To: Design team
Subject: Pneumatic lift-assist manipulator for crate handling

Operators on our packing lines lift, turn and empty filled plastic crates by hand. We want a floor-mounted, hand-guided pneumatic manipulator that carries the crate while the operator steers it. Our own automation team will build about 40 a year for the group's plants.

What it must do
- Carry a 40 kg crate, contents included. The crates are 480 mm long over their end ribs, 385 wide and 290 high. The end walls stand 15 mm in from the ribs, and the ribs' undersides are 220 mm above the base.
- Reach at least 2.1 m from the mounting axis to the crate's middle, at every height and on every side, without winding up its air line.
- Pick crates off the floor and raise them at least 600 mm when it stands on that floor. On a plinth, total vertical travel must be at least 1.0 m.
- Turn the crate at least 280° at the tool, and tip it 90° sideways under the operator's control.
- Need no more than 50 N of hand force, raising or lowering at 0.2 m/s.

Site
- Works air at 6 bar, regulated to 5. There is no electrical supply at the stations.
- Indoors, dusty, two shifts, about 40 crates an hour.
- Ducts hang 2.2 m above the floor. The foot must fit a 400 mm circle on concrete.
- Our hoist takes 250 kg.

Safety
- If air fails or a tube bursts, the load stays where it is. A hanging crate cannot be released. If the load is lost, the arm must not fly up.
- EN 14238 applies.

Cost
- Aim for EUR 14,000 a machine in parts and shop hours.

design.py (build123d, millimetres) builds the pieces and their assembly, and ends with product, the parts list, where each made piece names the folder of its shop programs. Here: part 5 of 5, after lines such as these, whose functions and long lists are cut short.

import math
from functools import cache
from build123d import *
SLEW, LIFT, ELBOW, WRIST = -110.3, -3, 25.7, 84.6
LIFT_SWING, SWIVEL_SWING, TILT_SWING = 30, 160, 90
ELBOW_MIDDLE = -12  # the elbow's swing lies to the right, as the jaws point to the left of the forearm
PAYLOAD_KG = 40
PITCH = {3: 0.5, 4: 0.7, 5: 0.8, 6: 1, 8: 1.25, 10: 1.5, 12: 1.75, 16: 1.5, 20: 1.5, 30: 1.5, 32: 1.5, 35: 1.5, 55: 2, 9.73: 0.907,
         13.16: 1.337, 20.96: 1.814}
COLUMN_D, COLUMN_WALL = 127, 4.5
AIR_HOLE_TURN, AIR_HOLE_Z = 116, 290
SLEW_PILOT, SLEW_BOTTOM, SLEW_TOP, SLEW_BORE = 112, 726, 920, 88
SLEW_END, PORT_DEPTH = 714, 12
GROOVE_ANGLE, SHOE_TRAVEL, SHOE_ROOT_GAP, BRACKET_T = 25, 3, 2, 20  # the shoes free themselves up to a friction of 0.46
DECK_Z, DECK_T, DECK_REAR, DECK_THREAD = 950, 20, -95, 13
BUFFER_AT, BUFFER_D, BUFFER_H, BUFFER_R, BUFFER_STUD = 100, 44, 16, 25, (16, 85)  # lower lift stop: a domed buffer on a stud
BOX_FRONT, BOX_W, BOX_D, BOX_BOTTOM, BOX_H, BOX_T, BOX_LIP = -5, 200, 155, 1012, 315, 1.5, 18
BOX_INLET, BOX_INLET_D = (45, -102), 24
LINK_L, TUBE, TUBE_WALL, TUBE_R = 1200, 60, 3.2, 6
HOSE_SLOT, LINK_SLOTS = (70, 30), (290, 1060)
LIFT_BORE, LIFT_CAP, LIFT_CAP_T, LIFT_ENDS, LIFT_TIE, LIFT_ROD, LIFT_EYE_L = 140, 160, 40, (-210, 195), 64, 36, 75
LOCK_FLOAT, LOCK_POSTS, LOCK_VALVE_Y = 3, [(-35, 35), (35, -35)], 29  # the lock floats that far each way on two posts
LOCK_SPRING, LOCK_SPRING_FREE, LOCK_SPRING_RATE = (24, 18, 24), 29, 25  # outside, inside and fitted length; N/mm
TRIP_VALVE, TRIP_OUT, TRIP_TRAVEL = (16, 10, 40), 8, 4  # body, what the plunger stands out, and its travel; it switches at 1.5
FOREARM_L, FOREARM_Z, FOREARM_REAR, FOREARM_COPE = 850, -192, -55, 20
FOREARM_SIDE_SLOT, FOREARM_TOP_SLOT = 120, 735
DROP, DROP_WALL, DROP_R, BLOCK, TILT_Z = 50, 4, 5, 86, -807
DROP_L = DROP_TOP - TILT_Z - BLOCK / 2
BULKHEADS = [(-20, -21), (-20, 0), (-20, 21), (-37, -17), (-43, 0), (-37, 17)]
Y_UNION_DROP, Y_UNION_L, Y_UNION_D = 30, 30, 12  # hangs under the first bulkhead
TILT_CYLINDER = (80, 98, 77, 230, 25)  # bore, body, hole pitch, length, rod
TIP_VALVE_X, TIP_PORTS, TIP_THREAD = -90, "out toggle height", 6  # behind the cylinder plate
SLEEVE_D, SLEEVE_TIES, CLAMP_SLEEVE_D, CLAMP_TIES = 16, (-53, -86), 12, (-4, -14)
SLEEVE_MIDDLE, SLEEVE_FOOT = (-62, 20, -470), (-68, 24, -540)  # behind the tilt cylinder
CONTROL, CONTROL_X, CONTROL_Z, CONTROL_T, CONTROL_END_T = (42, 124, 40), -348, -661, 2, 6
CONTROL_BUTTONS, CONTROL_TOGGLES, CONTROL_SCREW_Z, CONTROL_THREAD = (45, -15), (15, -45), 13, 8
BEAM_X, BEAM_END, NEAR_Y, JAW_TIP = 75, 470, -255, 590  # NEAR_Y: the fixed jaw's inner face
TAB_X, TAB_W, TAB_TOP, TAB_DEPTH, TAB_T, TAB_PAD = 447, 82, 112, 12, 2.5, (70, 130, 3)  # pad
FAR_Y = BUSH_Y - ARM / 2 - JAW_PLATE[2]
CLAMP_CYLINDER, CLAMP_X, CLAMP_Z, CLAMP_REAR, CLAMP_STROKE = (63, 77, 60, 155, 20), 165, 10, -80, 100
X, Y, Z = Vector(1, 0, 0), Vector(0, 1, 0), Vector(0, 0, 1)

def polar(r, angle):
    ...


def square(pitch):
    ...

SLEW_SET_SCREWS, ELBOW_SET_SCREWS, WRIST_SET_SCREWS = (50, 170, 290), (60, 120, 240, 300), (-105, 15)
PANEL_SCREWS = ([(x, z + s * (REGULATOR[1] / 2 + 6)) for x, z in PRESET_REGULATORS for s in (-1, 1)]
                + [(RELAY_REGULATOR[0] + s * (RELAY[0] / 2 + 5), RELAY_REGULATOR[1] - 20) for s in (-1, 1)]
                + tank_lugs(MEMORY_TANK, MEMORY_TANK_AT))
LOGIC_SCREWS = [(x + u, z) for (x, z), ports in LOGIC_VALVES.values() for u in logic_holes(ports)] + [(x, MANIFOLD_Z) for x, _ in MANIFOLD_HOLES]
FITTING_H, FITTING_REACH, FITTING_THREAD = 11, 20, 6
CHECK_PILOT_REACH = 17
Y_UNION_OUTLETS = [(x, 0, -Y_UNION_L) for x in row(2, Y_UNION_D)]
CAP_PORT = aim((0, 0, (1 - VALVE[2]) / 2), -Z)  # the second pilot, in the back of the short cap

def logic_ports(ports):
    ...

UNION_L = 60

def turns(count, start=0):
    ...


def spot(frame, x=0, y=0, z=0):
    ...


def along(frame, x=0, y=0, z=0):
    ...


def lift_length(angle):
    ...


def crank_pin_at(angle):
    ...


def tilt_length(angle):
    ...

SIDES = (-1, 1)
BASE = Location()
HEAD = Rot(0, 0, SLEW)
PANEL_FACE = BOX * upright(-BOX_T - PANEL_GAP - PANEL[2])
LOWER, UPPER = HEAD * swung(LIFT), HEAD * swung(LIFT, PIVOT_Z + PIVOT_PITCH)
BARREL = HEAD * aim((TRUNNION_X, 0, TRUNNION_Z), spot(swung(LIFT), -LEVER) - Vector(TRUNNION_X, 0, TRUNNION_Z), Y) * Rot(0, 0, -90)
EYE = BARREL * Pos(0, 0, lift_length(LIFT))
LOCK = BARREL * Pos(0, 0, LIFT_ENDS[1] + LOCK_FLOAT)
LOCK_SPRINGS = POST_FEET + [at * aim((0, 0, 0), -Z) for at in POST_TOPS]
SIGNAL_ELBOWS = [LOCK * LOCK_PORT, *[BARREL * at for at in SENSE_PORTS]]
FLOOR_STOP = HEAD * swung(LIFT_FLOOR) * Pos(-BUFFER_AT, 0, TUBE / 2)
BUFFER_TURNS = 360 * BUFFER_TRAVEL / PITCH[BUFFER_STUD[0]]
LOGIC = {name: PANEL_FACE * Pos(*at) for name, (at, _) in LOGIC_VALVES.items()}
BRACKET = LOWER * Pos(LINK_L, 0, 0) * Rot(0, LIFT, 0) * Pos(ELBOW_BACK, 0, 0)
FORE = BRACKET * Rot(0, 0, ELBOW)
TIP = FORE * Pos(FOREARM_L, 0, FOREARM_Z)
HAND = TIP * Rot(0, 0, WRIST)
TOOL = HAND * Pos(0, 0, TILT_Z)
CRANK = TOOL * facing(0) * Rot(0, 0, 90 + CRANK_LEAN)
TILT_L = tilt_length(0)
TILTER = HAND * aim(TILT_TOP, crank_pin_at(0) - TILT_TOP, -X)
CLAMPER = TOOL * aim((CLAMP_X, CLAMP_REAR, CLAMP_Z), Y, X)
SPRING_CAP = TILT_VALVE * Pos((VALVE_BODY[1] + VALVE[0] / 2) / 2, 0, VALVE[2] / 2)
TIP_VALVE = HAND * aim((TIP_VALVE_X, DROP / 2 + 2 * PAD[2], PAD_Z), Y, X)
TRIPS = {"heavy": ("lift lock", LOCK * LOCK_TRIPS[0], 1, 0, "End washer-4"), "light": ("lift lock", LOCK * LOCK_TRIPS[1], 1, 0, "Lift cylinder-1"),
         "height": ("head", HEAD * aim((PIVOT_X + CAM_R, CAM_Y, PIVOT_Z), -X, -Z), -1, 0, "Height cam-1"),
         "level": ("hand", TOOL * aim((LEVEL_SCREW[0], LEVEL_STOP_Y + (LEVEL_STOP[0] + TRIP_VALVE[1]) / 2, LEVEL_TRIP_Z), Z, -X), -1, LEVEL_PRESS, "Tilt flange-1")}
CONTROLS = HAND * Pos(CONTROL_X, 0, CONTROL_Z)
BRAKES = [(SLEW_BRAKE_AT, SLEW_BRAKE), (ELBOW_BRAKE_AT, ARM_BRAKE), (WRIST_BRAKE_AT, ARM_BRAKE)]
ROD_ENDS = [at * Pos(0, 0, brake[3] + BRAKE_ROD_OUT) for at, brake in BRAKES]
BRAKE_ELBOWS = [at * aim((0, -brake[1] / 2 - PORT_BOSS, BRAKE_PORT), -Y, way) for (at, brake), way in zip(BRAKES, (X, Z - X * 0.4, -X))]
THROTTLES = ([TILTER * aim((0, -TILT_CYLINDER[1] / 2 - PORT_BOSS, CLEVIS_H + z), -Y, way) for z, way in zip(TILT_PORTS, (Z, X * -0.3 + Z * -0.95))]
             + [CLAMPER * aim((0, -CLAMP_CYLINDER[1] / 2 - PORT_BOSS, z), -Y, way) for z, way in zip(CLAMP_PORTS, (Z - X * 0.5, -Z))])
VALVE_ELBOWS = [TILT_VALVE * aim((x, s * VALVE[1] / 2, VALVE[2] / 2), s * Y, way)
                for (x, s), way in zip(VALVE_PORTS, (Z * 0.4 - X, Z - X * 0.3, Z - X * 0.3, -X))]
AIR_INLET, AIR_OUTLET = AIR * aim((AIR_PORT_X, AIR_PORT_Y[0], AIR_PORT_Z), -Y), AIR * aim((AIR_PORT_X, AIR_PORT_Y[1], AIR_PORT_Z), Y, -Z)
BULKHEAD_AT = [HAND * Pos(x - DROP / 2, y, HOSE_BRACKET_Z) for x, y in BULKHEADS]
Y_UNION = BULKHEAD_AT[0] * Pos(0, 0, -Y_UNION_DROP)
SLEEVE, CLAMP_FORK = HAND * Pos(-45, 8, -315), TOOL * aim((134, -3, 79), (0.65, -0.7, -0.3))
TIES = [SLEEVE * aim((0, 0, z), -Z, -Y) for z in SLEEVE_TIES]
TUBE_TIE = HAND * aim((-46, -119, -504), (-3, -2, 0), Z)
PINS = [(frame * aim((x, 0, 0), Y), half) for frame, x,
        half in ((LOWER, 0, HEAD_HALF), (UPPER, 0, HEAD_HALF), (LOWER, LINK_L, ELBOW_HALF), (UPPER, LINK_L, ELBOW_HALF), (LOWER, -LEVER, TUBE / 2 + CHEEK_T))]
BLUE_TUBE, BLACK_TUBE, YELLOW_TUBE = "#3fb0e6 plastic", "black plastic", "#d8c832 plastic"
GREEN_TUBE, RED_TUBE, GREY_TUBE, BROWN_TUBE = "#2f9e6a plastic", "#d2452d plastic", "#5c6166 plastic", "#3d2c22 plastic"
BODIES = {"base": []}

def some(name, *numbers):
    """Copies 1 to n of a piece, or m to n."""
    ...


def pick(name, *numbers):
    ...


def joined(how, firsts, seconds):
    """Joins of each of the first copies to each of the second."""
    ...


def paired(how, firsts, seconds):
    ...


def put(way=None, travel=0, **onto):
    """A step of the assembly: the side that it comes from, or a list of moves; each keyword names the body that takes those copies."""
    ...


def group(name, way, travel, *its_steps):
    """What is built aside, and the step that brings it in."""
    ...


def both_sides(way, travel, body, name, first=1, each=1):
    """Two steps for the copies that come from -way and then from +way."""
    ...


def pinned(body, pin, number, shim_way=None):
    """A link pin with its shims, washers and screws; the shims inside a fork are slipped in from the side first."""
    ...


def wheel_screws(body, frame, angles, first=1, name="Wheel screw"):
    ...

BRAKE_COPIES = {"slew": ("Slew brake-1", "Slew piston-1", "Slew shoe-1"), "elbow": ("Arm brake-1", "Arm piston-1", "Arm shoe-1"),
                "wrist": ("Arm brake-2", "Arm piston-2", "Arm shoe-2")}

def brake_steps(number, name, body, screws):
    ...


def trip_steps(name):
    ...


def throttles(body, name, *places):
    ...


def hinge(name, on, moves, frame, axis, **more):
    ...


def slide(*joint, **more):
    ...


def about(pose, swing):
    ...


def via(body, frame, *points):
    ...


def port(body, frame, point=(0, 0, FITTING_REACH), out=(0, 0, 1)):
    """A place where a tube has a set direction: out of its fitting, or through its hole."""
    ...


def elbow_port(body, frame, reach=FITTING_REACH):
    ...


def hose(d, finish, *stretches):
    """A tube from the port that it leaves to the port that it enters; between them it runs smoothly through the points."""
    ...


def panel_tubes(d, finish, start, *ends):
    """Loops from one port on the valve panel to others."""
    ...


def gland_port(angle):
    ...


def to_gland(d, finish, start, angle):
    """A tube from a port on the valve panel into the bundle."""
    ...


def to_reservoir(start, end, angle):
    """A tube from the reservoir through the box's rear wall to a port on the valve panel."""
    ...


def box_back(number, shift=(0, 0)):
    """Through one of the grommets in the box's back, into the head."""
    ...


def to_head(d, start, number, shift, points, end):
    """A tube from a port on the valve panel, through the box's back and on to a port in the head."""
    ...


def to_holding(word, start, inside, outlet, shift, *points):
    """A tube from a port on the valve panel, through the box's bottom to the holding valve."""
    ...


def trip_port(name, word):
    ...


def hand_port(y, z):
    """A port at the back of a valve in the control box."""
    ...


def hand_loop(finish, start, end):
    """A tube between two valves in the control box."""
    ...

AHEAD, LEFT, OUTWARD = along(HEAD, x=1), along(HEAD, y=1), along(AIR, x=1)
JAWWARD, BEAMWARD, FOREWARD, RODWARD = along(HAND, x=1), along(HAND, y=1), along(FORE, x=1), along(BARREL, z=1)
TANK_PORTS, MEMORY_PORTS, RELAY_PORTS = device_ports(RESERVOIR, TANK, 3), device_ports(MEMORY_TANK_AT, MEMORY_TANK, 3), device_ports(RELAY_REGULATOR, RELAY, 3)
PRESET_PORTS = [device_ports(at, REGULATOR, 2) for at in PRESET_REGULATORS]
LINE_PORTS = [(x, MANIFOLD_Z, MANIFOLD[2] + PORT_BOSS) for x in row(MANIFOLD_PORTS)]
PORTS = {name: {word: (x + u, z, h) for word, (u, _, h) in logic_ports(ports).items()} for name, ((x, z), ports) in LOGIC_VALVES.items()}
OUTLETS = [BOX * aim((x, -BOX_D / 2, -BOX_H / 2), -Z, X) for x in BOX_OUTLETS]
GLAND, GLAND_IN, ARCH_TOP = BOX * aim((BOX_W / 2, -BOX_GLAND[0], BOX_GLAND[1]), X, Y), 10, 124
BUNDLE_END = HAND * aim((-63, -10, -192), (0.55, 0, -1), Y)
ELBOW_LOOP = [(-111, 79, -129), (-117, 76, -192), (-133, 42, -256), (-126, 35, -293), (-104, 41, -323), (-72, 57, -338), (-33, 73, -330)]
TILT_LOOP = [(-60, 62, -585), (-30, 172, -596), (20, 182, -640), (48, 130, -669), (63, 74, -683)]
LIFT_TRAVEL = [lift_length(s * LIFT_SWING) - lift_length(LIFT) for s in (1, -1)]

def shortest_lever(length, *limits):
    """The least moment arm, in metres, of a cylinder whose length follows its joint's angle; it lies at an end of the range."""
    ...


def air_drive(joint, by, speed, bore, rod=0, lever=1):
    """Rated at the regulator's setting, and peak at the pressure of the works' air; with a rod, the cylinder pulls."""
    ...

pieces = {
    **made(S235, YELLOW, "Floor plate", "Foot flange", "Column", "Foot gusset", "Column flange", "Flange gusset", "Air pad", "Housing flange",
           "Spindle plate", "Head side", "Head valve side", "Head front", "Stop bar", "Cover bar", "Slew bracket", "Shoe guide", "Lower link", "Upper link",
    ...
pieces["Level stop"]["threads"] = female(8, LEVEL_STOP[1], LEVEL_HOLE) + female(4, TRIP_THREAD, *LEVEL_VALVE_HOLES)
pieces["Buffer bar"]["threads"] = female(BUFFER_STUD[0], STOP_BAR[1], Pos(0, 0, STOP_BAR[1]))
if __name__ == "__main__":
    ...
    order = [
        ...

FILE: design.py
        *group("valve panel", -LEFT, BOX_D,
               put(head="Valve panel-1"), put(-LEFT, 20, head="Panel grommet-1"),
               put(-LEFT, 20, head=[*some("Balance regulator", 2), "Relay regulator-1", "Memory tank-1", "Manifold-1", *[f"{name} valve-1" for name in LOGIC]]),
               put(-LEFT, 80, head=some("Device screw", len(PANEL_SCREWS)) + some("Valve screw", len(LOGIC_SCREWS)))),
        put(-LEFT, BOX_D + 20, head=some("Box screw", 4)), put(-LEFT, 20, head="Box door-1"), put(-LEFT, 20, head=some("Door screw", 4)),
        # ---- elbow and forearm
        *group("elbow", AHEAD, 120,
               put(elbow="Elbow flange-1"), put(Z, 20, elbow="Elbow front-1"), put(Z, 20, elbow="Elbow hood-1"), *both_sides(LEFT, 40, "elbow", "Elbow side"),
               *group("elbow housing", -Z, 20, put(elbow="Elbow housing-1"), put(-Z, 40, elbow="Elbow cup-1"), put(Z, 30, elbow="Elbow cup-2")),
               put(-Z, 100, elbow=some("Elbow screw", 4)),
               *group("elbow wheel", -Z, 50, put(elbow="Elbow wheel-1"), put(-Z, 20, elbow="Stop block-1")),
               *wheel_screws("elbow", BRACKET, ELBOW_SET_SCREWS, name="Dog screw"),
               *group("elbow spindle", -Z, 120,
                      put(forearm="Elbow spindle-1"), put(Z, 120, forearm="Stop pin-1"), put(Z, 120, forearm="Stop sleeve-1"),
                      put(Z, 110, elbow="Elbow seal-1"), put(Z, 100, forearm="Elbow cone-1")),
               put([Z * 38, AHEAD * -120], forearm="Elbow cone-2"), put([Z * 22, AHEAD * -120], forearm="Elbow washer-1"),
               put([Z * 20, AHEAD * -120], forearm="Elbow nut-1")),
        *pinned("elbow", "Elbow pin-1", 2, AHEAD * -80), *pinned("elbow", "Elbow pin-2", 3, AHEAD * -80),
        *group("forearm", -Z, 100,
               put(forearm="Forearm-1"), put(Z, 20, forearm=["Forearm disc-1", "Elbow bracket-1"]), put(-FOREWARD, 20, forearm="Forearm end-1"),
               put(-Z, 70, forearm=some("Forearm gusset", 2)),
               put(FOREWARD, 40, forearm="Wrist housing-1"), put(-Z, 30, forearm="Wrist bracket-1"), put(along(FORE, y=1), 20, forearm="Slot grommet-3"),
               put(Z, 20, forearm="Slot grommet-4"),
               put(-Z, 110, forearm="Wrist cup-1"), put(Z, 50, forearm="Wrist cup-2")),
        put(-Z, 100, forearm=some("Forearm screw", 4)),
        # ---- drop tube with tilt drive, handle and wrist spindle
        *group("drop tube", -Z, 160,
               put(hand="Drop tube-1"), put(Z, DROP_L, hand=some("Drop gusset", 8)), put(Z, 20, hand="Drop flange-1"), put(-Z, 20, hand="Tilt block-1"),
               put(-Z, 60, hand="Stop foot-1"), put(-Z, 40, hand="Level stop-1"),
               put(-JAWWARD, 40, hand="Hose bracket-1"), put(BEAMWARD, 40, hand="Cylinder pad-1"),
               put([Z * 20, JAWWARD * -60], hand=some("Bulkhead", 4) + some("Signal bulkhead", 2)), put(-Z, 20, hand=some("Bulkhead nut", len(BULKHEADS))),
               put(-BEAMWARD, 30, hand="Y union-1"),
               put(-JAWWARD, 30, hand="Tilt outer ring-1", clamp="Tilt inner ring-1"), put(JAWWARD, BLOCK, clamp="Bearing spacer-1"),
               put(JAWWARD, 40, hand="Tilt outer ring-2", clamp="Tilt inner ring-2"),
               *group("level screw", Z, 60, put(hand="Level screw-1"), put(-Z, 40, hand="Level nut-1")), *trip_steps("level"),
               *group("tilt shaft", JAWWARD, 160, put(clamp="Tilt shaft-1"), put(JAWWARD, 30, clamp="Tilt flange-1")),
               put(-JAWWARD, 50, clamp="Crank spacer-1"), put([along(CRANK, x=1) * 10, JAWWARD * -50], clamp="Key-1"),
               *group("crank", -JAWWARD, 40, put(clamp="Crank-1"), put(-JAWWARD, 30, clamp="Crank pin-1")),
               put(-JAWWARD, 50, clamp="End washer-3"), put(-JAWWARD, 70, clamp="End screw-3"), put(along(CRANK, y=1), 30, clamp="Crank screw-1"),
               *group("tilt valve", -BEAMWARD, 40, put(hand=["Tilt valve-1", "Valve pilot cap-1", "Valve spring cap-1"]), put(Z, 20, hand="Small elbow-4"),
                      put(-Z, 20, hand=some("Small elbow", 5, 7))),
               put(-BEAMWARD, 40, hand=some("Valve screw", len(LOGIC_SCREWS) + 1, len(LOGIC_SCREWS) + 2)),
               *group("handle", [JAWWARD * -150, Z * 520], 0,
                      put(hand="Control box-1"), *both_sides(BEAMWARD, 20, "hand", "Control end"), *both_sides(BEAMWARD, 20, "hand", "Handle"),
                      put(JAWWARD, 60, hand="Handle clamp-1"),
                      put([JAWWARD * 70, Z * 60], hand=["Toggle valve-1", "Tilt toggle-1", *some("Button valve", 2)]),
                      put(-JAWWARD, 30, hand=some("Valve nut", 4)),
                      *group("control cover", [JAWWARD * 10, Z * 60], 0, put(hand="Control cover-1"), put(JAWWARD, 10, hand="Control grommet-1")),
                      put([JAWWARD * 20, Z * 60], hand=some("Control screw", 4))),
               put(JAWWARD, 60, hand="Clamp cover-1"), put(JAWWARD, 60, hand=some("Handle screw", 4)),
               *group("tilt cylinder", [JAWWARD * -80, Z * 620], 0,
                      put(tilt_barrel="Tilt cylinder-1", tilt_rod="Tilt rod-1"), *throttles("tilt_barrel", "Tilt check", *THROTTLES[:2]),
                      put(along(TILTER, z=-1), 20, tilt_barrel="Clevis-1"), put(along(TILTER, z=-1), 70, tilt_barrel=some("Clevis screw", 4)),
                      put(along(TILTER, z=1), 40, tilt_rod="Tilt rod nut-1"),
                      *group("knuckle", along(TILTER, z=1), 40, put(tilt_rod="Knuckle-1"), put(JAWWARD, 40, tilt_rod="Knuckle bush-1")),
                      *group("cylinder plate", along(TILTER, z=-1) * 0.1 + BEAMWARD, 120,
                             put(hand="Cylinder plate-1"), put(-BEAMWARD, 20, hand="Cylinder lug-1"), put(-JAWWARD, 30, hand="Lug boss-1"),
                             put(-JAWWARD, 40, hand="Lug bush-1")),
                      put(-JAWWARD, 90, tilt_barrel="Clevis pin-1"), *both_sides(-JAWWARD, 30, "tilt_barrel", "Wide washer"),
                      *both_sides(-JAWWARD, 40, "tilt_barrel", "Washer screw")),
               put(BEAMWARD, 30, hand=some("Plate screw", 4)), put(-JAWWARD, 40, clamp="Wide washer-3"), put(-JAWWARD, 50, clamp="Washer screw-3"),
               put(BEAMWARD, 20, hand="Tip valve-1"), put(BEAMWARD, 40, hand=some("Valve screw", len(LOGIC_SCREWS) + 3, len(LOGIC_SCREWS) + 4)),
               put(Z, 20, hand="Wrist dowel-1"),
               *group("wrist spindle", Z, 30, put(hand="Wrist spindle-1"), put(-Z, 30, hand="Wrist flange-1"), put(Z, 180, hand=some("Wrist gusset", 4))),
               put(Z, 200, hand=some("Wrist screw", 6)), put(Z, 150, hand="Wrist wheel-1"), *wheel_screws("hand", HAND, WRIST_SET_SCREWS, 4),
               put(Z, 90, forearm="Wrist seal-1"), put(Z, 80, hand="Wrist cone-1")),
        put(Z, 50, hand="Wrist cone-2"), put(Z, 40, hand="Wrist nut-1"), put(Z, 20, hand="Wrist dog-1"), put(Z, 20, hand="Wrist cap-1"),
        put(Z, 30, hand=some("Cap screw", 2)),
        *brake_steps(0, "slew", "head", some("Slew brake screw", 4)),
        *brake_steps(1, "elbow", "forearm", some("Arm brake screw", 4)),
        *brake_steps(2, "wrist", "forearm", some("Arm brake screw", 5, 8)),
        # ---- clamp
        *group("clamp frame", JAWWARD, 40,
               put(clamp="Beam rail-1"), put(JAWWARD, 30, clamp="Jaw rail-1"), put(Z, 20, clamp=some("Post", 5)),
               put(Z, 100, clamp=[*some("Web", 2), "Wide slotted plate-1"]), put(Z, 100, clamp="Narrow slotted plate-1"),
               put(Z, 20, clamp="Beam rail-2"), put(Z, 40, clamp="Jaw top rail-1"),
               put(BEAMWARD, 20, clamp=pick("Rail cap", 1, 3)), put(JAWWARD, 20, clamp=pick("Rail cap", 2, 4)),
               put(-Z, 20, clamp="Corner gusset-1"), put(Z, 20, clamp="Corner gusset-2"), put(-JAWWARD, 20, clamp="Beam plate-1"),
               put(Z, 200, clamp=some("Guide seat", 2) + some("Foot seat", 2)), put(Z, 200, clamp="Jaw tab-1"), put(Z, 200, clamp="Tab pad-1"),
               put(Z, 50, clamp=some("Rivet nut", 2)), put(Z, 50, clamp="Locator-1"), put(Z, 50, clamp=some("Locator screw", 2))),
        put(JAWWARD, 60, clamp=some("Beam screw", 4)),
        put(JAWWARD, 30, clamp=some("Shaft support", 4)), put(JAWWARD, 80, clamp=some("Support screw", 8)),
        put(JAWWARD, 60, jaw=some("Slide bush", 2)), put(BEAMWARD, 320, clamp=some("Guide shaft", 2)),
        put(-Z, 60, clamp=pick("Pinch screw", 1, 3)), put(Z, 60, clamp=pick("Pinch screw", 2, 4)),
        *group("sliding jaw", JAWWARD, 80,
               put(jaw="Carriage-1"), put(JAWWARD, 20, jaw="Jaw arm-1"), put(JAWWARD, 20, jaw="Arm cap-1"), *both_sides(Z, 70, "jaw", "Jaw gusset"),
               put(-BEAMWARD, 90, jaw=["Arm web-1", "Jaw plate-1"]), put(-BEAMWARD, 100, jaw=["Pull lug-1", "Sliding tab-1"]),
               put(-BEAMWARD, 100, jaw="Tab pad-2")),
        put([JAWWARD * 70, Z * -100], jaw=some("Bush screw", 4)), put([JAWWARD * 70, Z * 100], jaw=some("Bush screw", 5, 8)),
        *group("clamp cylinder", [BEAMWARD * -18, JAWWARD * 120], 0,
               put(clamp="Clamp cylinder-1", jaw="Clamp rod-1"), *throttles("clamp", "Throttle", THROTTLES[2]),
               put(along(THROTTLES[3], z=1), 20, clamp=["Grip check-1", "Grip check body-1"]), *both_sides(BEAMWARD, 20, "clamp", "Cylinder foot"),
               *both_sides(BEAMWARD, 40, "clamp", "Cylinder screw", each=2),
               put(BEAMWARD, 40, jaw="Clamp rod nut-1"), put(BEAMWARD, 40, jaw="Floating joint-1")),
        put(JAWWARD, 120, clamp=some("Seat screw", 4)),
        {**put(hand=[*some("Sleeve tie", 2), "Tube tie-1"], clamp=some("Clamp tie", 2)), "in_place": "tied"},
    ]

    BEAM_RAILS, JAW_RAILS, JAW_TABS = some("Beam rail", 2), ["Jaw rail-1", "Jaw top rail-1"], ["Jaw tab-1", "Sliding tab-1"]
    joins = [
        *joined("weld", "Column-1", ["Foot flange-1", "Column flange-1", "Air pad-1"]),
        *joined("weld", ["Column-1", "Foot flange-1"], some("Foot gusset", 4)), *joined("weld", ["Column-1", "Column flange-1"], some("Flange gusset", 4)),
        *joined("weld", "Slew housing-1", "Housing flange-1"), *joined("weld", ["Slew housing-1", "Housing flange-1"], some("Flange gusset", 5, 10)),
        *joined("weld", "Slew spindle-1", "Spindle plate-1"),
        *[join for name in ("Slew", "Elbow", "Wrist") for join in joined("press", f"{name} housing-1", [*some(f"{name} cup", 2), f"{name} seal-1"])],
        *paired("press", ["Slew spindle-1", "Elbow spindle-1", "Wrist spindle-1"], ["Slew cone-2", "Elbow cone-1", "Wrist cone-1"]),
        *joined("weld", ["Head side-1", "Head valve side-1"], ["Head front-1", "Stop bar-1", "Buffer bar-1"]),
        *joined("weld", "Head valve side-1", "Valve pad-1"), *joined("weld", "Slew bracket-1", ["Shoe guide-1", "Bracket lug-1"]),
        *joined("press", some("Floor dowel", 4), "Head floor-1"), *paired("press", some("Floor dowel", 4), ["Head valve side-1"] * 2 + ["Head side-1"] * 2),
        *joined("glue", "Stop pad-1", "Stop bar-1"), *paired("press", some("Trunnion bush", 2), some("Strap", 2)),
        *joined("weld", "Valve box-1", ["Box top-1", "Box bottom-1"]), *joined("press", some("Door nut", 4), "Valve box-1"),
        *joined("weld", "Lower link-1", ["Head boss-1", "Elbow boss-1"]), *joined("weld", "Upper link-1", ["Head boss-2", "Elbow boss-2"]),
        *joined("weld", "Link tail-1", "Head boss-1"),
        *joined("weld", some("Lever cheek", 2), ["Lower link-1", "Link tail-1", "Head boss-1"]),
        *[join for how, name in (("press", "Needle bearing"), ("glue", "Thrust washer"))
          for join in paired(how, some(name, 4), pick("Elbow boss", 1, 1, 2, 2))],
        *paired("press", some("Head outer ring", 4), pick("Head boss", 1, 1, 2, 2)),  # the inner rings slide on the pins, between the spacers
        *joined("weld", some("Elbow side", 2), ["Elbow flange-1", "Elbow front-1", "Elbow hood-1"]),
        *joined("weld", "Elbow front-1", ["Elbow flange-1", "Elbow hood-1"]),
        *joined("weld", "Elbow wheel-1", "Stop block-1"), *joined("press", "Stop pin-1", ["Elbow spindle-1", "Stop sleeve-1"]),
        *joined("weld", "Forearm-1", ["Forearm disc-1", "Forearm end-1", "Elbow bracket-1", "Wrist bracket-1", "Wrist housing-1"]),
        *joined("weld", ["Forearm-1", "Forearm disc-1"], some("Forearm gusset", 2)),
        *joined("weld", "Wrist spindle-1", "Wrist flange-1"), *joined("weld", ["Wrist spindle-1", "Wrist flange-1"], some("Wrist gusset", 4)),
        *joined("press", "Wrist dowel-1", "Drop flange-1"),
        *joined("weld", "Drop tube-1", ["Drop flange-1", "Tilt block-1", "Hose bracket-1", "Cylinder pad-1", *some("Drop gusset", 8)]),
        *joined("weld", "Drop flange-1", some("Drop gusset", 4)), *joined("weld", "Tilt block-1", [*some("Drop gusset", 5, 8), "Stop foot-1"]),
        *joined("weld", "Stop foot-1", "Level stop-1"),
        *joined("weld", "Cylinder lug-1", ["Cylinder plate-1", "Lug boss-1"]), *joined("press", "Lug bush-1", "Lug boss-1"),
        *joined("press", "Knuckle bush-1", "Knuckle-1"),
        *joined("press", some("Tilt outer ring", 2), "Tilt block-1"),  # the inner rings slide on, and the end screw clamps them
        *joined("weld", "Tilt shaft-1", "Tilt flange-1"), *joined("press", "Crank pin-1", "Crank-1"),
        *joined("weld", "Handle clamp-1", some("Handle", 2)), *paired("weld", some("Handle", 2), some("Control end", 2)),
        *joined("weld", "Control box-1", some("Control end", 2)),
        *paired("weld", BEAM_RAILS, JAW_RAILS), *paired("weld", BEAM_RAILS + JAW_RAILS, pick("Rail cap", 1, 3, 2, 4)),
        *joined("weld", BEAM_RAILS, [*some("Post", 4), "Web-2", "Beam plate-1", *some("Guide seat", 2), *some("Foot seat", 2)]),
        *joined("weld", "Post-1", some("Web", 2)),
        *joined("weld", JAW_RAILS, ["Post-1", "Post-5", "Web-1", "Wide slotted plate-1", "Narrow slotted plate-1", "Jaw tab-1"]),
        *paired("weld", BEAM_RAILS + JAW_RAILS, some("Corner gusset", 2) * 2),
        *joined("weld", ["Carriage-1", "Jaw arm-1"], ["Arm web-1", *some("Jaw gusset", 2)]), *joined("weld", "Carriage-1", "Pull lug-1"),
        *joined("weld", "Jaw arm-1", ["Carriage-1", "Arm cap-1", "Jaw plate-1"]), *joined("weld", "Jaw plate-1", "Sliding tab-1"),
        *joined("crimp", some("Rivet nut", 2), "Jaw top rail-1"),  # the nuts' necks fold to a collar inside the tube; drawn as sold
        *paired("glue", some("Tab pad", 2), JAW_TABS), *paired("clamp", some("Shaft support", 4), pick("Guide shaft", 1, 2, 1, 2)),
    ]

    # Air circuit
    # Supply: works air at 6 bar, 300 l/min, in 10 mm tube through the shut-off valve and the filter regulator (5 bar) on the column, the rotary union and
    # the hollow slew spindle to the manifold. That feeds the three regulators, the supply valve and, through a check valve, the reservoir, which keeps air
    # for the clamp valve and the brake valve only. The supply valve feeds the blue line, and vents it under 4.5 bar: with the air shut off, handle and tilt
    # are dead.
    # Handle: blue goes to the stop toggle first, and only from there ("run") to the grip/up button (red), the down button (grey), the tilt toggle and the
    # level valve.
    # Tilt: the toggle is held for "tip" or "level" and springs back; let go, or at "stop", the tilt valve vents both its lines, and the clamp halts:
    # the check valves in the cylinder's ports shut, even with a torn tube, until the other port's line pilots them.
    # "Tip" reaches the tilt valve through the tip valve, together with brown, which the height valve fills above a lift of 10 deg: the fixed jaw then
    # passes 120 above the floor. The tilt has no tube to the buttons, the memory valve or the release valve.
    # Lock: the level valve passes "run" on as green while the clamp lies on its stop. Green goes through the leap valve and the start valve to the brake
    # valve's pilot. Without that, the rod lock's springs hold the lift and the three brakes get air: at "stop", while the clamp is tipped, under 4.5 bar,
    # with a torn green tube, and when a lost load drives 0.1 bar against the throttle silencer, some 100 mm up. The start valve then drops out and stays out.
    # Weighing: the rod lock floats between four springs, 100 N/mm in all. Over 150 N on it, 30 N at the tool, press the heavy or the light trip valve, and
    # the trim valve fills or vents the memory tank at 0.3 bar/s until both are free. So the locked arm follows what a tip leaves in the crate, and makes
    # good what has leaked. Only with both free ("centred") does the ready valve let the down button set the start valve, which frees the lock.
    # Float: the relay regulator keeps the cylinder's rod side (287 N a bar at the tool) at the memory tank's pressure, through 12 mm tube and the holding
    # valve's full bore; 0.2 m/s takes 15 N at the handle, and the seals 15 N at most. With open jaws (yellow) the empty valve ties the tank to the first balance
    # regulator's 2.6 bar, which carries the empty tool. If the tube bursts, the air fuse shuts the cylinder's port; without blue, the holding valve does.
    # Up and down: 1.5 s after the jaws have shut (black), and only while the lock is free, the load valve lets the drive valve pass the buttons. Either one
    # makes the float valve drop the holding valve, which joins the cylinder to the memory tank. The memory valve fills both from the second balance
    # regulator (4.2 bar) or vents them through the relief valve (2.1 bar), for 0.2 m/s at most in the mean. 1 s after the button is let go the tank has
    # the pressure that carries the load, 4 bar at 40 kg, and the arm floats on that.
    # Grip: red turns the clamp valve to the rod side (black). The check valve in that port keeps the jaws shut, even with a torn tube, until the cap
    # side's line (yellow) pilots it.
    # Release takes both buttons: grey turns the mode valve, which sends red to the landing valve. That opens under 2.3 bar in the cylinder, less than the
    # bare tool needs to hang (2.45 while it sinks), so only when crate or clamp rests on something. The release valve then waits 1 s, and takes its air
    # from the rod lock's line, so that a locked arm cannot let go.
    # A bundle or sleeve is drawn as one hose, without the tubes, tees and reducers inside it, and tubes that share a port without their tee
    BULKHEAD_TOPS, BULKHEAD_ENDS = [port("hand", at, (0, 0, 11)) for at in BULKHEAD_AT], [port("hand", at, (0, 0, -18), (0, 0, -1)) for at in BULKHEAD_AT]
    THROTTLE_PORTS = [elbow_port(body, at, FITTING_REACH + 4) for body, at in zip(("tilt barrel", "tilt barrel", "clamp", "clamp"), THROTTLES)]
    LINES = ((6, BLUE_TUBE), (6, RED_TUBE), (6, YELLOW_TUBE), (6, BLACK_TUBE), (4, GREEN_TUBE), (4, GREY_TUBE))
    Y_PORTS = [port("hand", Y_UNION, at, (0, 0, -1)) for at in Y_UNION_OUTLETS]
    TIP_PORT = {word: port("hand", TIP_VALVE, at) for word, at in logic_ports(TIP_PORTS).items()}
    SLEEVE_END, FOUR_TUBES = port("hand", HAND * Pos(*SLEEVE_FOOT), (0, 0, 10), (0, 0, -1)), square(4.2)
    (UP, DOWN), (STOP, TIP_OVER) = CONTROL_BUTTONS, CONTROL_TOGGLES
    FLOAT, SUPPLY, EMPTY, LEAP, SHUTTLE, START, LANDING, READY, RELEASE, LOAD, RELIEF, DRIVE, BRAKE, MODE, CLAMP, MEMORY, TRIM = PORTS.values()
    cables = [
        hose(10, BLUE_TUBE, via("base", BASE, (720, -55, 5), (450, -20, 5), (300, 85, 12), (168, 90, 150), (128, 90, 305)), port("base", AIR_INLET)),
        hose(10, BLUE_TUBE, elbow_port("base", AIR_OUTLET), port("base", Rot(0, 0, AIR_HOLE_TURN), (COLUMN_D / 2, 0, AIR_HOLE_Z), (-1, 0, 0)),
             port("base", BASE, (0, 0, AIR_HOLE_Z + 70)),
             port("base", BASE, (0, 0, SLEW_END - UNION_L), (0, 0, -1))),
        # ---- in the valve box and on to the lift cylinder
        hose(10, BLUE_TUBE, port("head", HEAD * Pos(0, 0, DECK_Z + 10)), port("head", PANEL_FACE, (*BOX_INLET, -35)),
             port("head", PANEL_FACE, (*BOX_INLET, 50)), via("head", PANEL_FACE, (30, -30, 122), (18, 60, 122)), port("head", PANEL_FACE, LINE_PORTS[4])),
        *panel_tubes(6, BLUE_TUBE, LINE_PORTS[0], PRESET_PORTS[0][1]), *panel_tubes(6, BLUE_TUBE, LINE_PORTS[2], PRESET_PORTS[1][1]),
        *panel_tubes(10, BLUE_TUBE, LINE_PORTS[5], RELAY_PORTS[2]), *panel_tubes(6, BLUE_TUBE, LINE_PORTS[3], SUPPLY["in"]),
        *panel_tubes(4, BLUE_TUBE, LINE_PORTS[6], SUPPLY["sense"]), *panel_tubes(4, BLUE_TUBE, SUPPLY["out"], FLOAT["in"], TRIM["fill"]),
        *[to_reservoir(*line) for line in zip(TANK_PORTS, (CLAMP["in"], BRAKE["in"], LINE_PORTS[1]), turns(3))],
        # lock and weighing
        *panel_tubes(4, GREEN_TUBE, LEAP["out"], START["in"]), *panel_tubes(4, GREEN_TUBE, START["out"], BRAKE["pilot"]),
        *panel_tubes(4, GREY_TUBE, READY["out"], START["set"]), *panel_tubes(4, BLACK_TUBE, BRAKE["lock"], LOAD["in"], RELEASE["in"]),
        to_head(6, BRAKE["lock"], 3, (0, 0), [(-222, -56, 1098), (-262, -14, 1060)], elbow_port("lift lock", SIGNAL_ELBOWS[0])),
        to_head(6, LEAP["sense"], 4, (0, 0), [(-226, -68, 1072), (-268, -74, 1020), (-300, -66, 930), (-294, -45, 745)], elbow_port("lift barrel", SIGNAL_ELBOWS[1])),
        to_head(4, SUPPLY["out"], 2, FOUR_TUBES[0], [(-246, -40, 1120), (-262, 40, 1060), (-262, 70, 1000)], trip_port("heavy", "in")),
        to_head(4, TRIM["heavy"], 2, FOUR_TUBES[1], [(-246, -40, 1126), (-256, 34, 1062), (-260, 62, 1008)], trip_port("heavy", "pressed")),
        to_head(4, TRIM["light"], 2, FOUR_TUBES[2], [(-238, -60, 1100), (-250, -76, 1030), (-256, -76, 955)], trip_port("light", "pressed")),
        to_head(4, READY["centred"], 2, FOUR_TUBES[3], [(-238, -54, 1106), (-252, -62, 1040), (-258, -64, 975)], trip_port("light", "free")),
        hose(4, BLACK_TUBE, trip_port("heavy", "free"), via("lift lock", LOCK, (-72, 62, 44), (-92, 0, 34), (-72, -62, 24)), trip_port("light", "in")),
        # balance
        *panel_tubes(6, BLUE_TUBE, PRESET_PORTS[0][0], EMPTY["in"]), *panel_tubes(6, BLUE_TUBE, PRESET_PORTS[1][0], MEMORY["fill"]),
        *panel_tubes(6, BLUE_TUBE, MEMORY_PORTS[1], MEMORY["tank"], EMPTY["out"]), *panel_tubes(4, BLUE_TUBE, MEMORY_PORTS[2], RELAY_PORTS[0], TRIM["tank"]),
        *panel_tubes(6, BLUE_TUBE, MEMORY["vent"], RELIEF["in"]), *panel_tubes(4, YELLOW_TUBE, CLAMP["cap"], EMPTY["pilot"]),
        to_holding("relay", RELAY_PORTS[1], [(20, 5, 116), (-54, -85, 100)], OUTLETS[0], -4, (-222, -168, 908), (-302, -112, 890)),
        to_holding("tank", MEMORY_PORTS[0], [(-52, -102, 76)], OUTLETS[0], 6, (-214, -160, 926), (-300, -104, 910)),
        to_holding("pilot", FLOAT["out"], [(-10, -30, 104), (-28, -105, 96)], OUTLETS[1], 0, (-205, -178, 885), (-302, -118, 870)),
        # up and down
        *panel_tubes(4, BLACK_TUBE, CLAMP["rod"], LOAD["pilot"]), *panel_tubes(4, BLACK_TUBE, LOAD["out"], DRIVE["pilot"]),
        *panel_tubes(4, RED_TUBE, MODE["up"], CLAMP["shut"], DRIVE["up"]), *panel_tubes(4, GREY_TUBE, MODE["pilot"], DRIVE["down"], READY["button"]),
        *panel_tubes(4, RED_TUBE, DRIVE["raise"], MEMORY["raise"], SHUTTLE["raise"]), *panel_tubes(4, GREY_TUBE, DRIVE["lower"], MEMORY["lower"], SHUTTLE["lower"]),
        *panel_tubes(4, GREY_TUBE, SHUTTLE["out"], FLOAT["pilot"]),
        # release
        *panel_tubes(4, RED_TUBE, MODE["release"], LANDING["in"]), *panel_tubes(4, RED_TUBE, LANDING["out"], RELEASE["pilot"]),
        *panel_tubes(4, RED_TUBE, RELEASE["out"], CLAMP["open"]),
        to_head(6, LANDING["sense"], 1, (0, 0), [(-244, -50, 1150), (-270, 10, 1070), (-276, 44, 1010)], elbow_port("lift barrel", SIGNAL_ELBOWS[2])),
        # height valve, and the lines of the bundle
        to_head(4, SUPPLY["out"], 0, (0, -2.5), [(-150, -62, 1170), (-40, -66, 1146), (56, -66, 1150)], trip_port("height", "in")),
        hose(4, BROWN_TUBE, gland_port(0), via("head", PANEL_FACE, (-40, 40, 104)), box_back(0, (0, 2.5)),
             via("head", HEAD, (-150, -62, 1176), (-40, -66, 1152), (50, -66, 1156)), trip_port("height", "pressed")),
        *[to_gland(*line, start, angle) for line, start, angle in zip(
            (*LINES, (6, BLACK_TUBE)), (SUPPLY["out"], MODE["in"], CLAMP["cap"], CLAMP["rod"], LEAP["in"], MODE["pilot"], BRAKE["shoes"]), turns(8)[1:])],
        # ---- the spiral-wrapped bundle, from the valve box through the lower link and the forearm to the bulkheads. Its loop at the elbow is 620 long,
        # and the fold to the right takes 560
        hose(20, BLACK_TUBE, port("head", GLAND, (0, 0, -GLAND_IN)), port("head", GLAND, (0, 0, 8)),
             via("head", HEAD, (90, -222, 1160), (130, -200, 1075), (175, -110, 1032), (222, -18, 1085)),
             port("lower link", LOWER, (LINK_SLOTS[0], 0, -TUBE / 2 + 2), (1, 0, 0.8)), port("lower link", LOWER, (LINK_SLOTS[0] + 100, 0, 0), (1, 0, 0)),
             port("lower link", LOWER, (LINK_SLOTS[1] - 100, 0, 0), (1, 0, 0)), port("lower link", LOWER, (LINK_SLOTS[1], 0, -TUBE / 2 + 2), (1, 0, -0.8)),
             via("elbow", BRACKET, *ELBOW_LOOP),
             port("forearm", FORE, (FOREARM_SIDE_SLOT, TUBE / 2 - 2, FOREARM_Z - TUBE / 2), (1, -0.8, 0)),
             port("forearm", FORE, (FOREARM_SIDE_SLOT + 100, 0, FOREARM_Z - TUBE / 2), (1, 0, 0)),
             port("forearm", FORE, (FOREARM_TOP_SLOT - 100, 0, FOREARM_Z - TUBE / 2), (1, 0, 0)),
             port("forearm", FORE, (FOREARM_TOP_SLOT, 0, FOREARM_Z - 2), (1, -0.1, 0.9)),
             via("hand", HAND, (-84, 40, 90), (-173, 19, -5), (-122, 3, -120)), port("hand", BUNDLE_END, (0, 0, 0), (0, 0, -1))),
        *[hose(*line, port("hand", BUNDLE_END, (*polar(6, a), -10)), top) for line, a, top in zip(LINES, (150, 90, 30, 210, 270, 330), BULKHEAD_TOPS)],
        hose(4, BROWN_TUBE, port("hand", BUNDLE_END, (0, 0, -10)), via("hand", HAND, (-48, 24, -218), (-44, 40, -255)), port("hand", SLEEVE, (0, 3, -8))),
        # ---- brakes
        hose(6, BLACK_TUBE, via("head", HEAD, (52, -208, 1212), (75, -178, 1140), (138, -112, 1020)), elbow_port("head", BRAKE_ELBOWS[0])),
        hose(6, BLACK_TUBE, port("forearm", FORE, (FOREARM_SIDE_SLOT - 22, TUBE / 2 - 10, FOREARM_Z - TUBE / 2), (0, 1, 0)),
             via("forearm", FORE, (72, 62, -210), (15, 78, -195), (-55, 68, -185), (-85, 0, -180), (-50, -66, -175), (35, -76, -169)),
             elbow_port("forearm", BRAKE_ELBOWS[1])),
        hose(6, BLACK_TUBE, port("forearm", FORE, (FOREARM_TOP_SLOT - 22, 0, FOREARM_Z - 10), (0, 0, 1)),
             via("forearm", TIP, (-126, -26, 14), (-114, -50, -45)), elbow_port("forearm", BRAKE_ELBOWS[2])),
        # ---- tilt, controls and clamp
        hose(6, BLUE_TUBE, BULKHEAD_ENDS[0], port("hand", Y_UNION, (0, 0, -0.3 * Y_UNION_L))),
        hose(6, BLUE_TUBE, Y_PORTS[1], *[port("hand", at, (SLEEVE_D / 2 + 3, 0, 0)) for at in TIES], via("hand", HAND, (-47, -38, -446)),
             elbow_port("hand", VALVE_ELBOWS[0])),
        hose(6, BLUE_TUBE, Y_PORTS[0], port("hand", SLEEVE, (0, -2, -45))),
        *[hose(4, finish, port("hand", HAND * Pos(*SLEEVE_MIDDLE), (0, 2, -u), (-1, 3, 0)), via("hand", HAND, (-78 - u, 76, -452), (-82 - u, 106, -385)),
               TIP_PORT[word]) for finish, u, word in ((BROWN_TUBE, 0, "height"), (BLUE_TUBE, 8, "toggle"))],
        hose(6, BLUE_TUBE, TIP_PORT["out"], via("hand", HAND, (-102, 110, -380), (-102, 88, -440), (-90, 38, -462), (-56, 1, -466), (-52, -30, -509)),
             elbow_port("hand", VALVE_ELBOWS[3])),
        hose(3, BLACK_TUBE, SLEEVE_END, via("hand", HAND, (-52, 34, -560), (-10, 36, -548), (20, 34, -512), (29, 16, -495)),
             port("hand", SPRING_CAP * CAP_PORT, (0, 0, 0))),  # "level" from the toggle
        *[hose(4, BLACK_TUBE, SLEEVE_END, via("hand", HAND, (-44, 36 + y, -580), (10, 42 + y, -625), (20, 44 + y, -690), (8, 72 + y, -780), (4, 96, -845 - 2 * y)),
               trip_port("level", word)) for y, word in ((0, "pressed"), (5, "in"))],  # green, and "run" from the stop toggle
        hose(6, BLUE_TUBE, elbow_port("hand", VALVE_ELBOWS[1]), via("hand", HAND, (-17, -92, -514)), port("hand", TUBE_TIE, (0, 0, 0)),
             via("hand", HAND, (-76, -131, -495), (-100, -130, -469)), THROTTLE_PORTS[0]),
        hose(6, BLUE_TUBE, elbow_port("hand", VALVE_ELBOWS[2]), via("hand", HAND, (-6, -92, -508)), port("hand", TUBE_TIE, (6, 0, 0)),
             via("hand", HAND, (-74, -136, -503), (-95, -133, -528)), THROTTLE_PORTS[1]),
        # the pilot of each tilt check shares the other's port
        *[hose(4, BLACK_TUBE, port("tilt barrel", at, (-CHECK_PILOT_REACH, 0, FITTING_H), (-1, 0, 0)), via("tilt barrel", TILTER, *points), end)
          for at, points, end in (
              (THROTTLES[0], ((16, -68, 25), (32, -70, 46), (24, -68, 120), (-2, -67, 185)), THROTTLE_PORTS[1]),
              (THROTTLES[1], ((24, -69, 285), (42, -74, 262), (34, -84, 180), (8, -76, 122)), THROTTLE_PORTS[0]))],
        *[hose(*line, end, port("hand", SLEEVE, (*polar(5, a), -8))) for line, end, a in zip(LINES[1:], BULKHEAD_ENDS[1:], (350, 60, 250, 180, 120))],
        hose(SLEEVE_D, BLACK_TUBE, *[port("hand", SLEEVE, (0, 0, z), (0, 0, -1)) for z in (0, *SLEEVE_TIES)], via("hand", HAND, SLEEVE_MIDDLE),
             port("hand", HAND, SLEEVE_FOOT)),
        hose(10, BLACK_TUBE, SLEEVE_END, via("hand", HAND, (-88, 22, -598), (-153, 14, -648), (-225, 3, -663)),
             port("hand", CONTROLS, (CONTROL[0], 0, 0), (1, 0, 0))),
        # in the control box: blue in, and "run", "tip", "level", red and grey out
        *[hose(3, finish, port("hand", CONTROLS, (CONTROL[0] + 2, y / 20, 2 * z), (-1, 0, 0)), hand_port(y, z)) for finish, y, z in (
            (BLUE_TUBE, STOP, 0), (GREEN_TUBE, STOP, 1), (BLUE_TUBE, TIP_OVER, -1), (BLACK_TUBE, TIP_OVER, 1), (RED_TUBE, UP, 0), (GREY_TUBE, DOWN, 0))],
        *[hand_loop(GREEN_TUBE, (STOP, 1), inlet) for inlet in ((TIP_OVER, 0), (UP, 1), (DOWN, 1))],

        # the clamp's sleeve is 500 long, and the full tip takes 430
        hose(CLAMP_SLEEVE_D, BLACK_TUBE, SLEEVE_END, via("hand", HAND, *TILT_LOOP),
             via("clamp", TOOL, (80, 41, 112)), port("clamp", CLAMP_FORK, (0, 0, CLAMP_TIES[1])), port("clamp", CLAMP_FORK, (0, 0, 0), (0, 0, -1))),
        hose(6, YELLOW_TUBE, port("clamp", CLAMP_FORK, (0, 0, -6)), THROTTLE_PORTS[2]),
        hose(6, BLACK_TUBE, port("clamp", CLAMP_FORK, (0, 0, -22)), via("clamp", TOOL, (152, -8, 66)), THROTTLE_PORTS[3]),
        hose(4, BLACK_TUBE, via("clamp", TOOL, (116, 18, 90)), via("clamp", TOOL, (128, 62, 72), (146, 102, 66)),
             port("clamp", THROTTLES[3], (-CHECK_PILOT_REACH, 0, FITTING_H), (-1, 0, 0))),  # teed from yellow inside the sleeve
    ]

    product = {
        "name": "Pneumatic lift assist manipulator with tipping crate clamp",
        "yearly": 40,
        "pieces": pieces,
        "bodies": BODIES,
        "joins": joins,
        "joints": [
            hinge("slew", "base", "head", HEAD * Pos(0, 0, SLEW_TOP), Z, holds_by="hand"),
            # the floor stop is set to suit the site; on a plinth it is screwed back, and the links have their whole swing
            hinge("floor stop", "head", "floor stop", FLOOR_STOP, along(FLOOR_STOP, z=1), type="screw", pitch=PITCH[BUFFER_STUD[0]], range=[0, BUFFER_TURNS],
                  holds_by=["Buffer nut-1", "Buffer bar-1"]),
            hinge("lift", "head", "lower link", LOWER, -LEFT, range=about(LIFT, LIFT_SWING), after={"floor stop": BUFFER_TURNS}),
            hinge("upper link", "head", "upper link", UPPER, -LEFT),
            hinge("elbow pin", "lower link", "elbow", PINS[2][0], -LEFT),
            hinge("trunnion", "head", "lift barrel", BARREL, LEFT),
            slide("lift piston", "lift barrel", "lift rod", EYE, RODWARD, range=LIFT_TRAVEL),
            slide("lock float", "lift barrel", "lift lock", LOCK, RODWARD, range=[-LOCK_FLOAT, LOCK_FLOAT]),
            hinge("elbow", "elbow", "forearm", FORE, Z, range=about(ELBOW - ELBOW_MIDDLE, SWIVEL_SWING), holds_by="hand"),
            hinge("wrist", "forearm", "hand", HAND, Z, range=about(WRIST, SWIVEL_SWING), holds_by="hand"),
            hinge("tilt", "hand", "clamp", TOOL, JAWWARD, range=[0, TILT_SWING]),
            hinge("clevis", "hand", "tilt barrel", TILTER, JAWWARD),
            slide("tilt piston", "tilt barrel", "tilt rod", TILTER, along(TILTER, z=1), range=[0, tilt_length(TILT_SWING) - TILT_L]),
            slide("grip", "clamp", "jaw", CLAMPER, -BEAMWARD, range=[0, CLAMP_STROKE]),
            *[slide(f"{name} brake", body, f"{name} shoe", at, along(at, z=1), range=[0, SHOE_TRAVEL])
              for name, body, at in zip(("slew", "elbow", "wrist"), ("head", "forearm", "forearm"), ROD_ENDS)],
            *[slide(f"{name} trip", body, f"{name} plunger", at, along(at, z=1), range=[press - TRIP_TRAVEL, press])
              for name, (body, at, _, press, _) in TRIPS.items()],
        ],
        "loops": [
            {"between": ["upper link", "elbow"], "at": PINS[3][0].position, "axis": LEFT},
            {"between": ["lift rod", "lower link"], "at": PINS[4][0].position, "axis": LEFT},
            {"between": ["tilt rod", "clamp"], "at": spot(HAND, *crank_pin_at(0)), "axis": JAWWARD},
        ],
        "stops": [
            *[{"joint": "lift", "at": at, "between": ["Link tail-1", pad]} for at, pad in zip(about(LIFT, LIFT_SWING), ("Floor buffer-1", "Stop pad-1"))],
            {"joint": "floor stop", "at": BUFFER_TURNS, "between": ["Floor buffer-1", "Buffer bar-1"]},
            *[{"joint": "elbow", "at": at, "between": ["Stop sleeve-1", "Stop block-1"]} for at in about(ELBOW - ELBOW_MIDDLE, SWIVEL_SWING)],
            *[{"joint": "wrist", "at": at, "between": ["Wrist dog-1", "Wrist housing-1"]} for at in about(WRIST, SWIVEL_SWING)],
            {"joint": "tilt", "at": 0, "between": ["Tilt flange-1", "Level screw-1"]},
            *[{"joint": "grip", "at": at, "between": ["Clamp rod-1", "Clamp cylinder-1"]} for at in (0, CLAMP_STROKE)],
            *[{"joint": f"{name} brake", "at": SHOE_TRAVEL, "between": [shoe, f"{name.title()} wheel-1"]} for name, (*_, shoe) in BRAKE_COPIES.items()],
            *[{"joint": "lock float", "at": s * LOCK_FLOAT, "between": ["Lift lock-1", stop]} for s, stop in zip(SIDES, ("Lift cylinder-1", "End washer-4"))],
            *[{"joint": f"{name} trip", "at": at, "between": [f"Trip plunger-{k}", f"Trip valve-{k}"]}
              for k, (name, (*_, press, _)) in enumerate(TRIPS.items(), 1) for at in (press - TRIP_TRAVEL, press)],
        ],
        "followers": [{"joint": f"{name} trip", "between": [f"Trip plunger-{k}", cam], "toward": 1} for k, (name, (*_, cam)) in enumerate(TRIPS.items(), 1)],
        "springs": [{"copy": f"Lock spring-{k}", "from": ["lift barrel", at.position], "to": ["lift lock", spot(at, z=LOCK_SPRING[2])]}
                    for k, at in enumerate(LOCK_SPRINGS, 1)],
        "drives": [
            air_drive("lift", ["Lift cylinder-1", "Lift rod-1"], 15, LIFT_BORE, LIFT_ROD, shortest_lever(lift_length, -LIFT_SWING, LIFT_SWING)),
            air_drive("tilt", ["Tilt cylinder-1", "Tilt rod-1"], 25, TILT_CYLINDER[0], TILT_CYLINDER[4], shortest_lever(tilt_length, 0, TILT_SWING)),
            air_drive("grip", ["Clamp cylinder-1", "Clamp rod-1"], 80, CLAMP_CYLINDER[0], CLAMP_CYLINDER[4]),
            *[air_drive(f"{name} brake", by, 30, brake[0]) for (name, (*by, _)), (_, brake) in zip(BRAKE_COPIES.items(), BRAKES)],
        ],
        "tools": [{"on": "Jaw tab-1", "at": spot(TOOL, TAB_X, (NEAR_Y + FAR_Y - CLAMP_STROKE) / 2), "payload_kg": PAYLOAD_KG}],
        "cables": cables,
        "order": order,
        "show": [
            {"move": {"grip": CLAMP_STROKE}, "seconds": 0.8},
            {"move": {"lift": 28}, "seconds": 1.2},
            {"move": {"slew": 55, "elbow": 40, "wrist": -50}, "seconds": 1.6},
            {"move": {"slew brake": SHOE_TRAVEL, "elbow brake": SHOE_TRAVEL, "wrist brake": SHOE_TRAVEL}, "seconds": 0.2},
            {"move": {"tilt": TILT_SWING}, "seconds": 1.2},
            {"move": {"tilt": 0}, "seconds": 0.9},
            {"move": {"slew brake": 0, "elbow brake": 0, "wrist brake": 0}, "seconds": 0.2},
            {"move": {"slew": 0, "elbow": 0, "wrist": 0, "lift": 0}, "seconds": 1.6},
            {"move": {"grip": 0}, "seconds": 0.6},
        ],
        "stands": False,
        "mounted": ["Floor plate-1", *some("Anchor", 8)],
        "carries": [{"on": JAW_TABS, "newtons": 10 * PAYLOAD_KG}],
        "spec": {"grams": 198000,
                 "flows": [{"of": "air", "bar": 6, "in": [0, 0, SLEW_END - UNION_L + 5], "out": [0, 0, DECK_Z + FITTING_REACH], "bore": 7}]},
    }
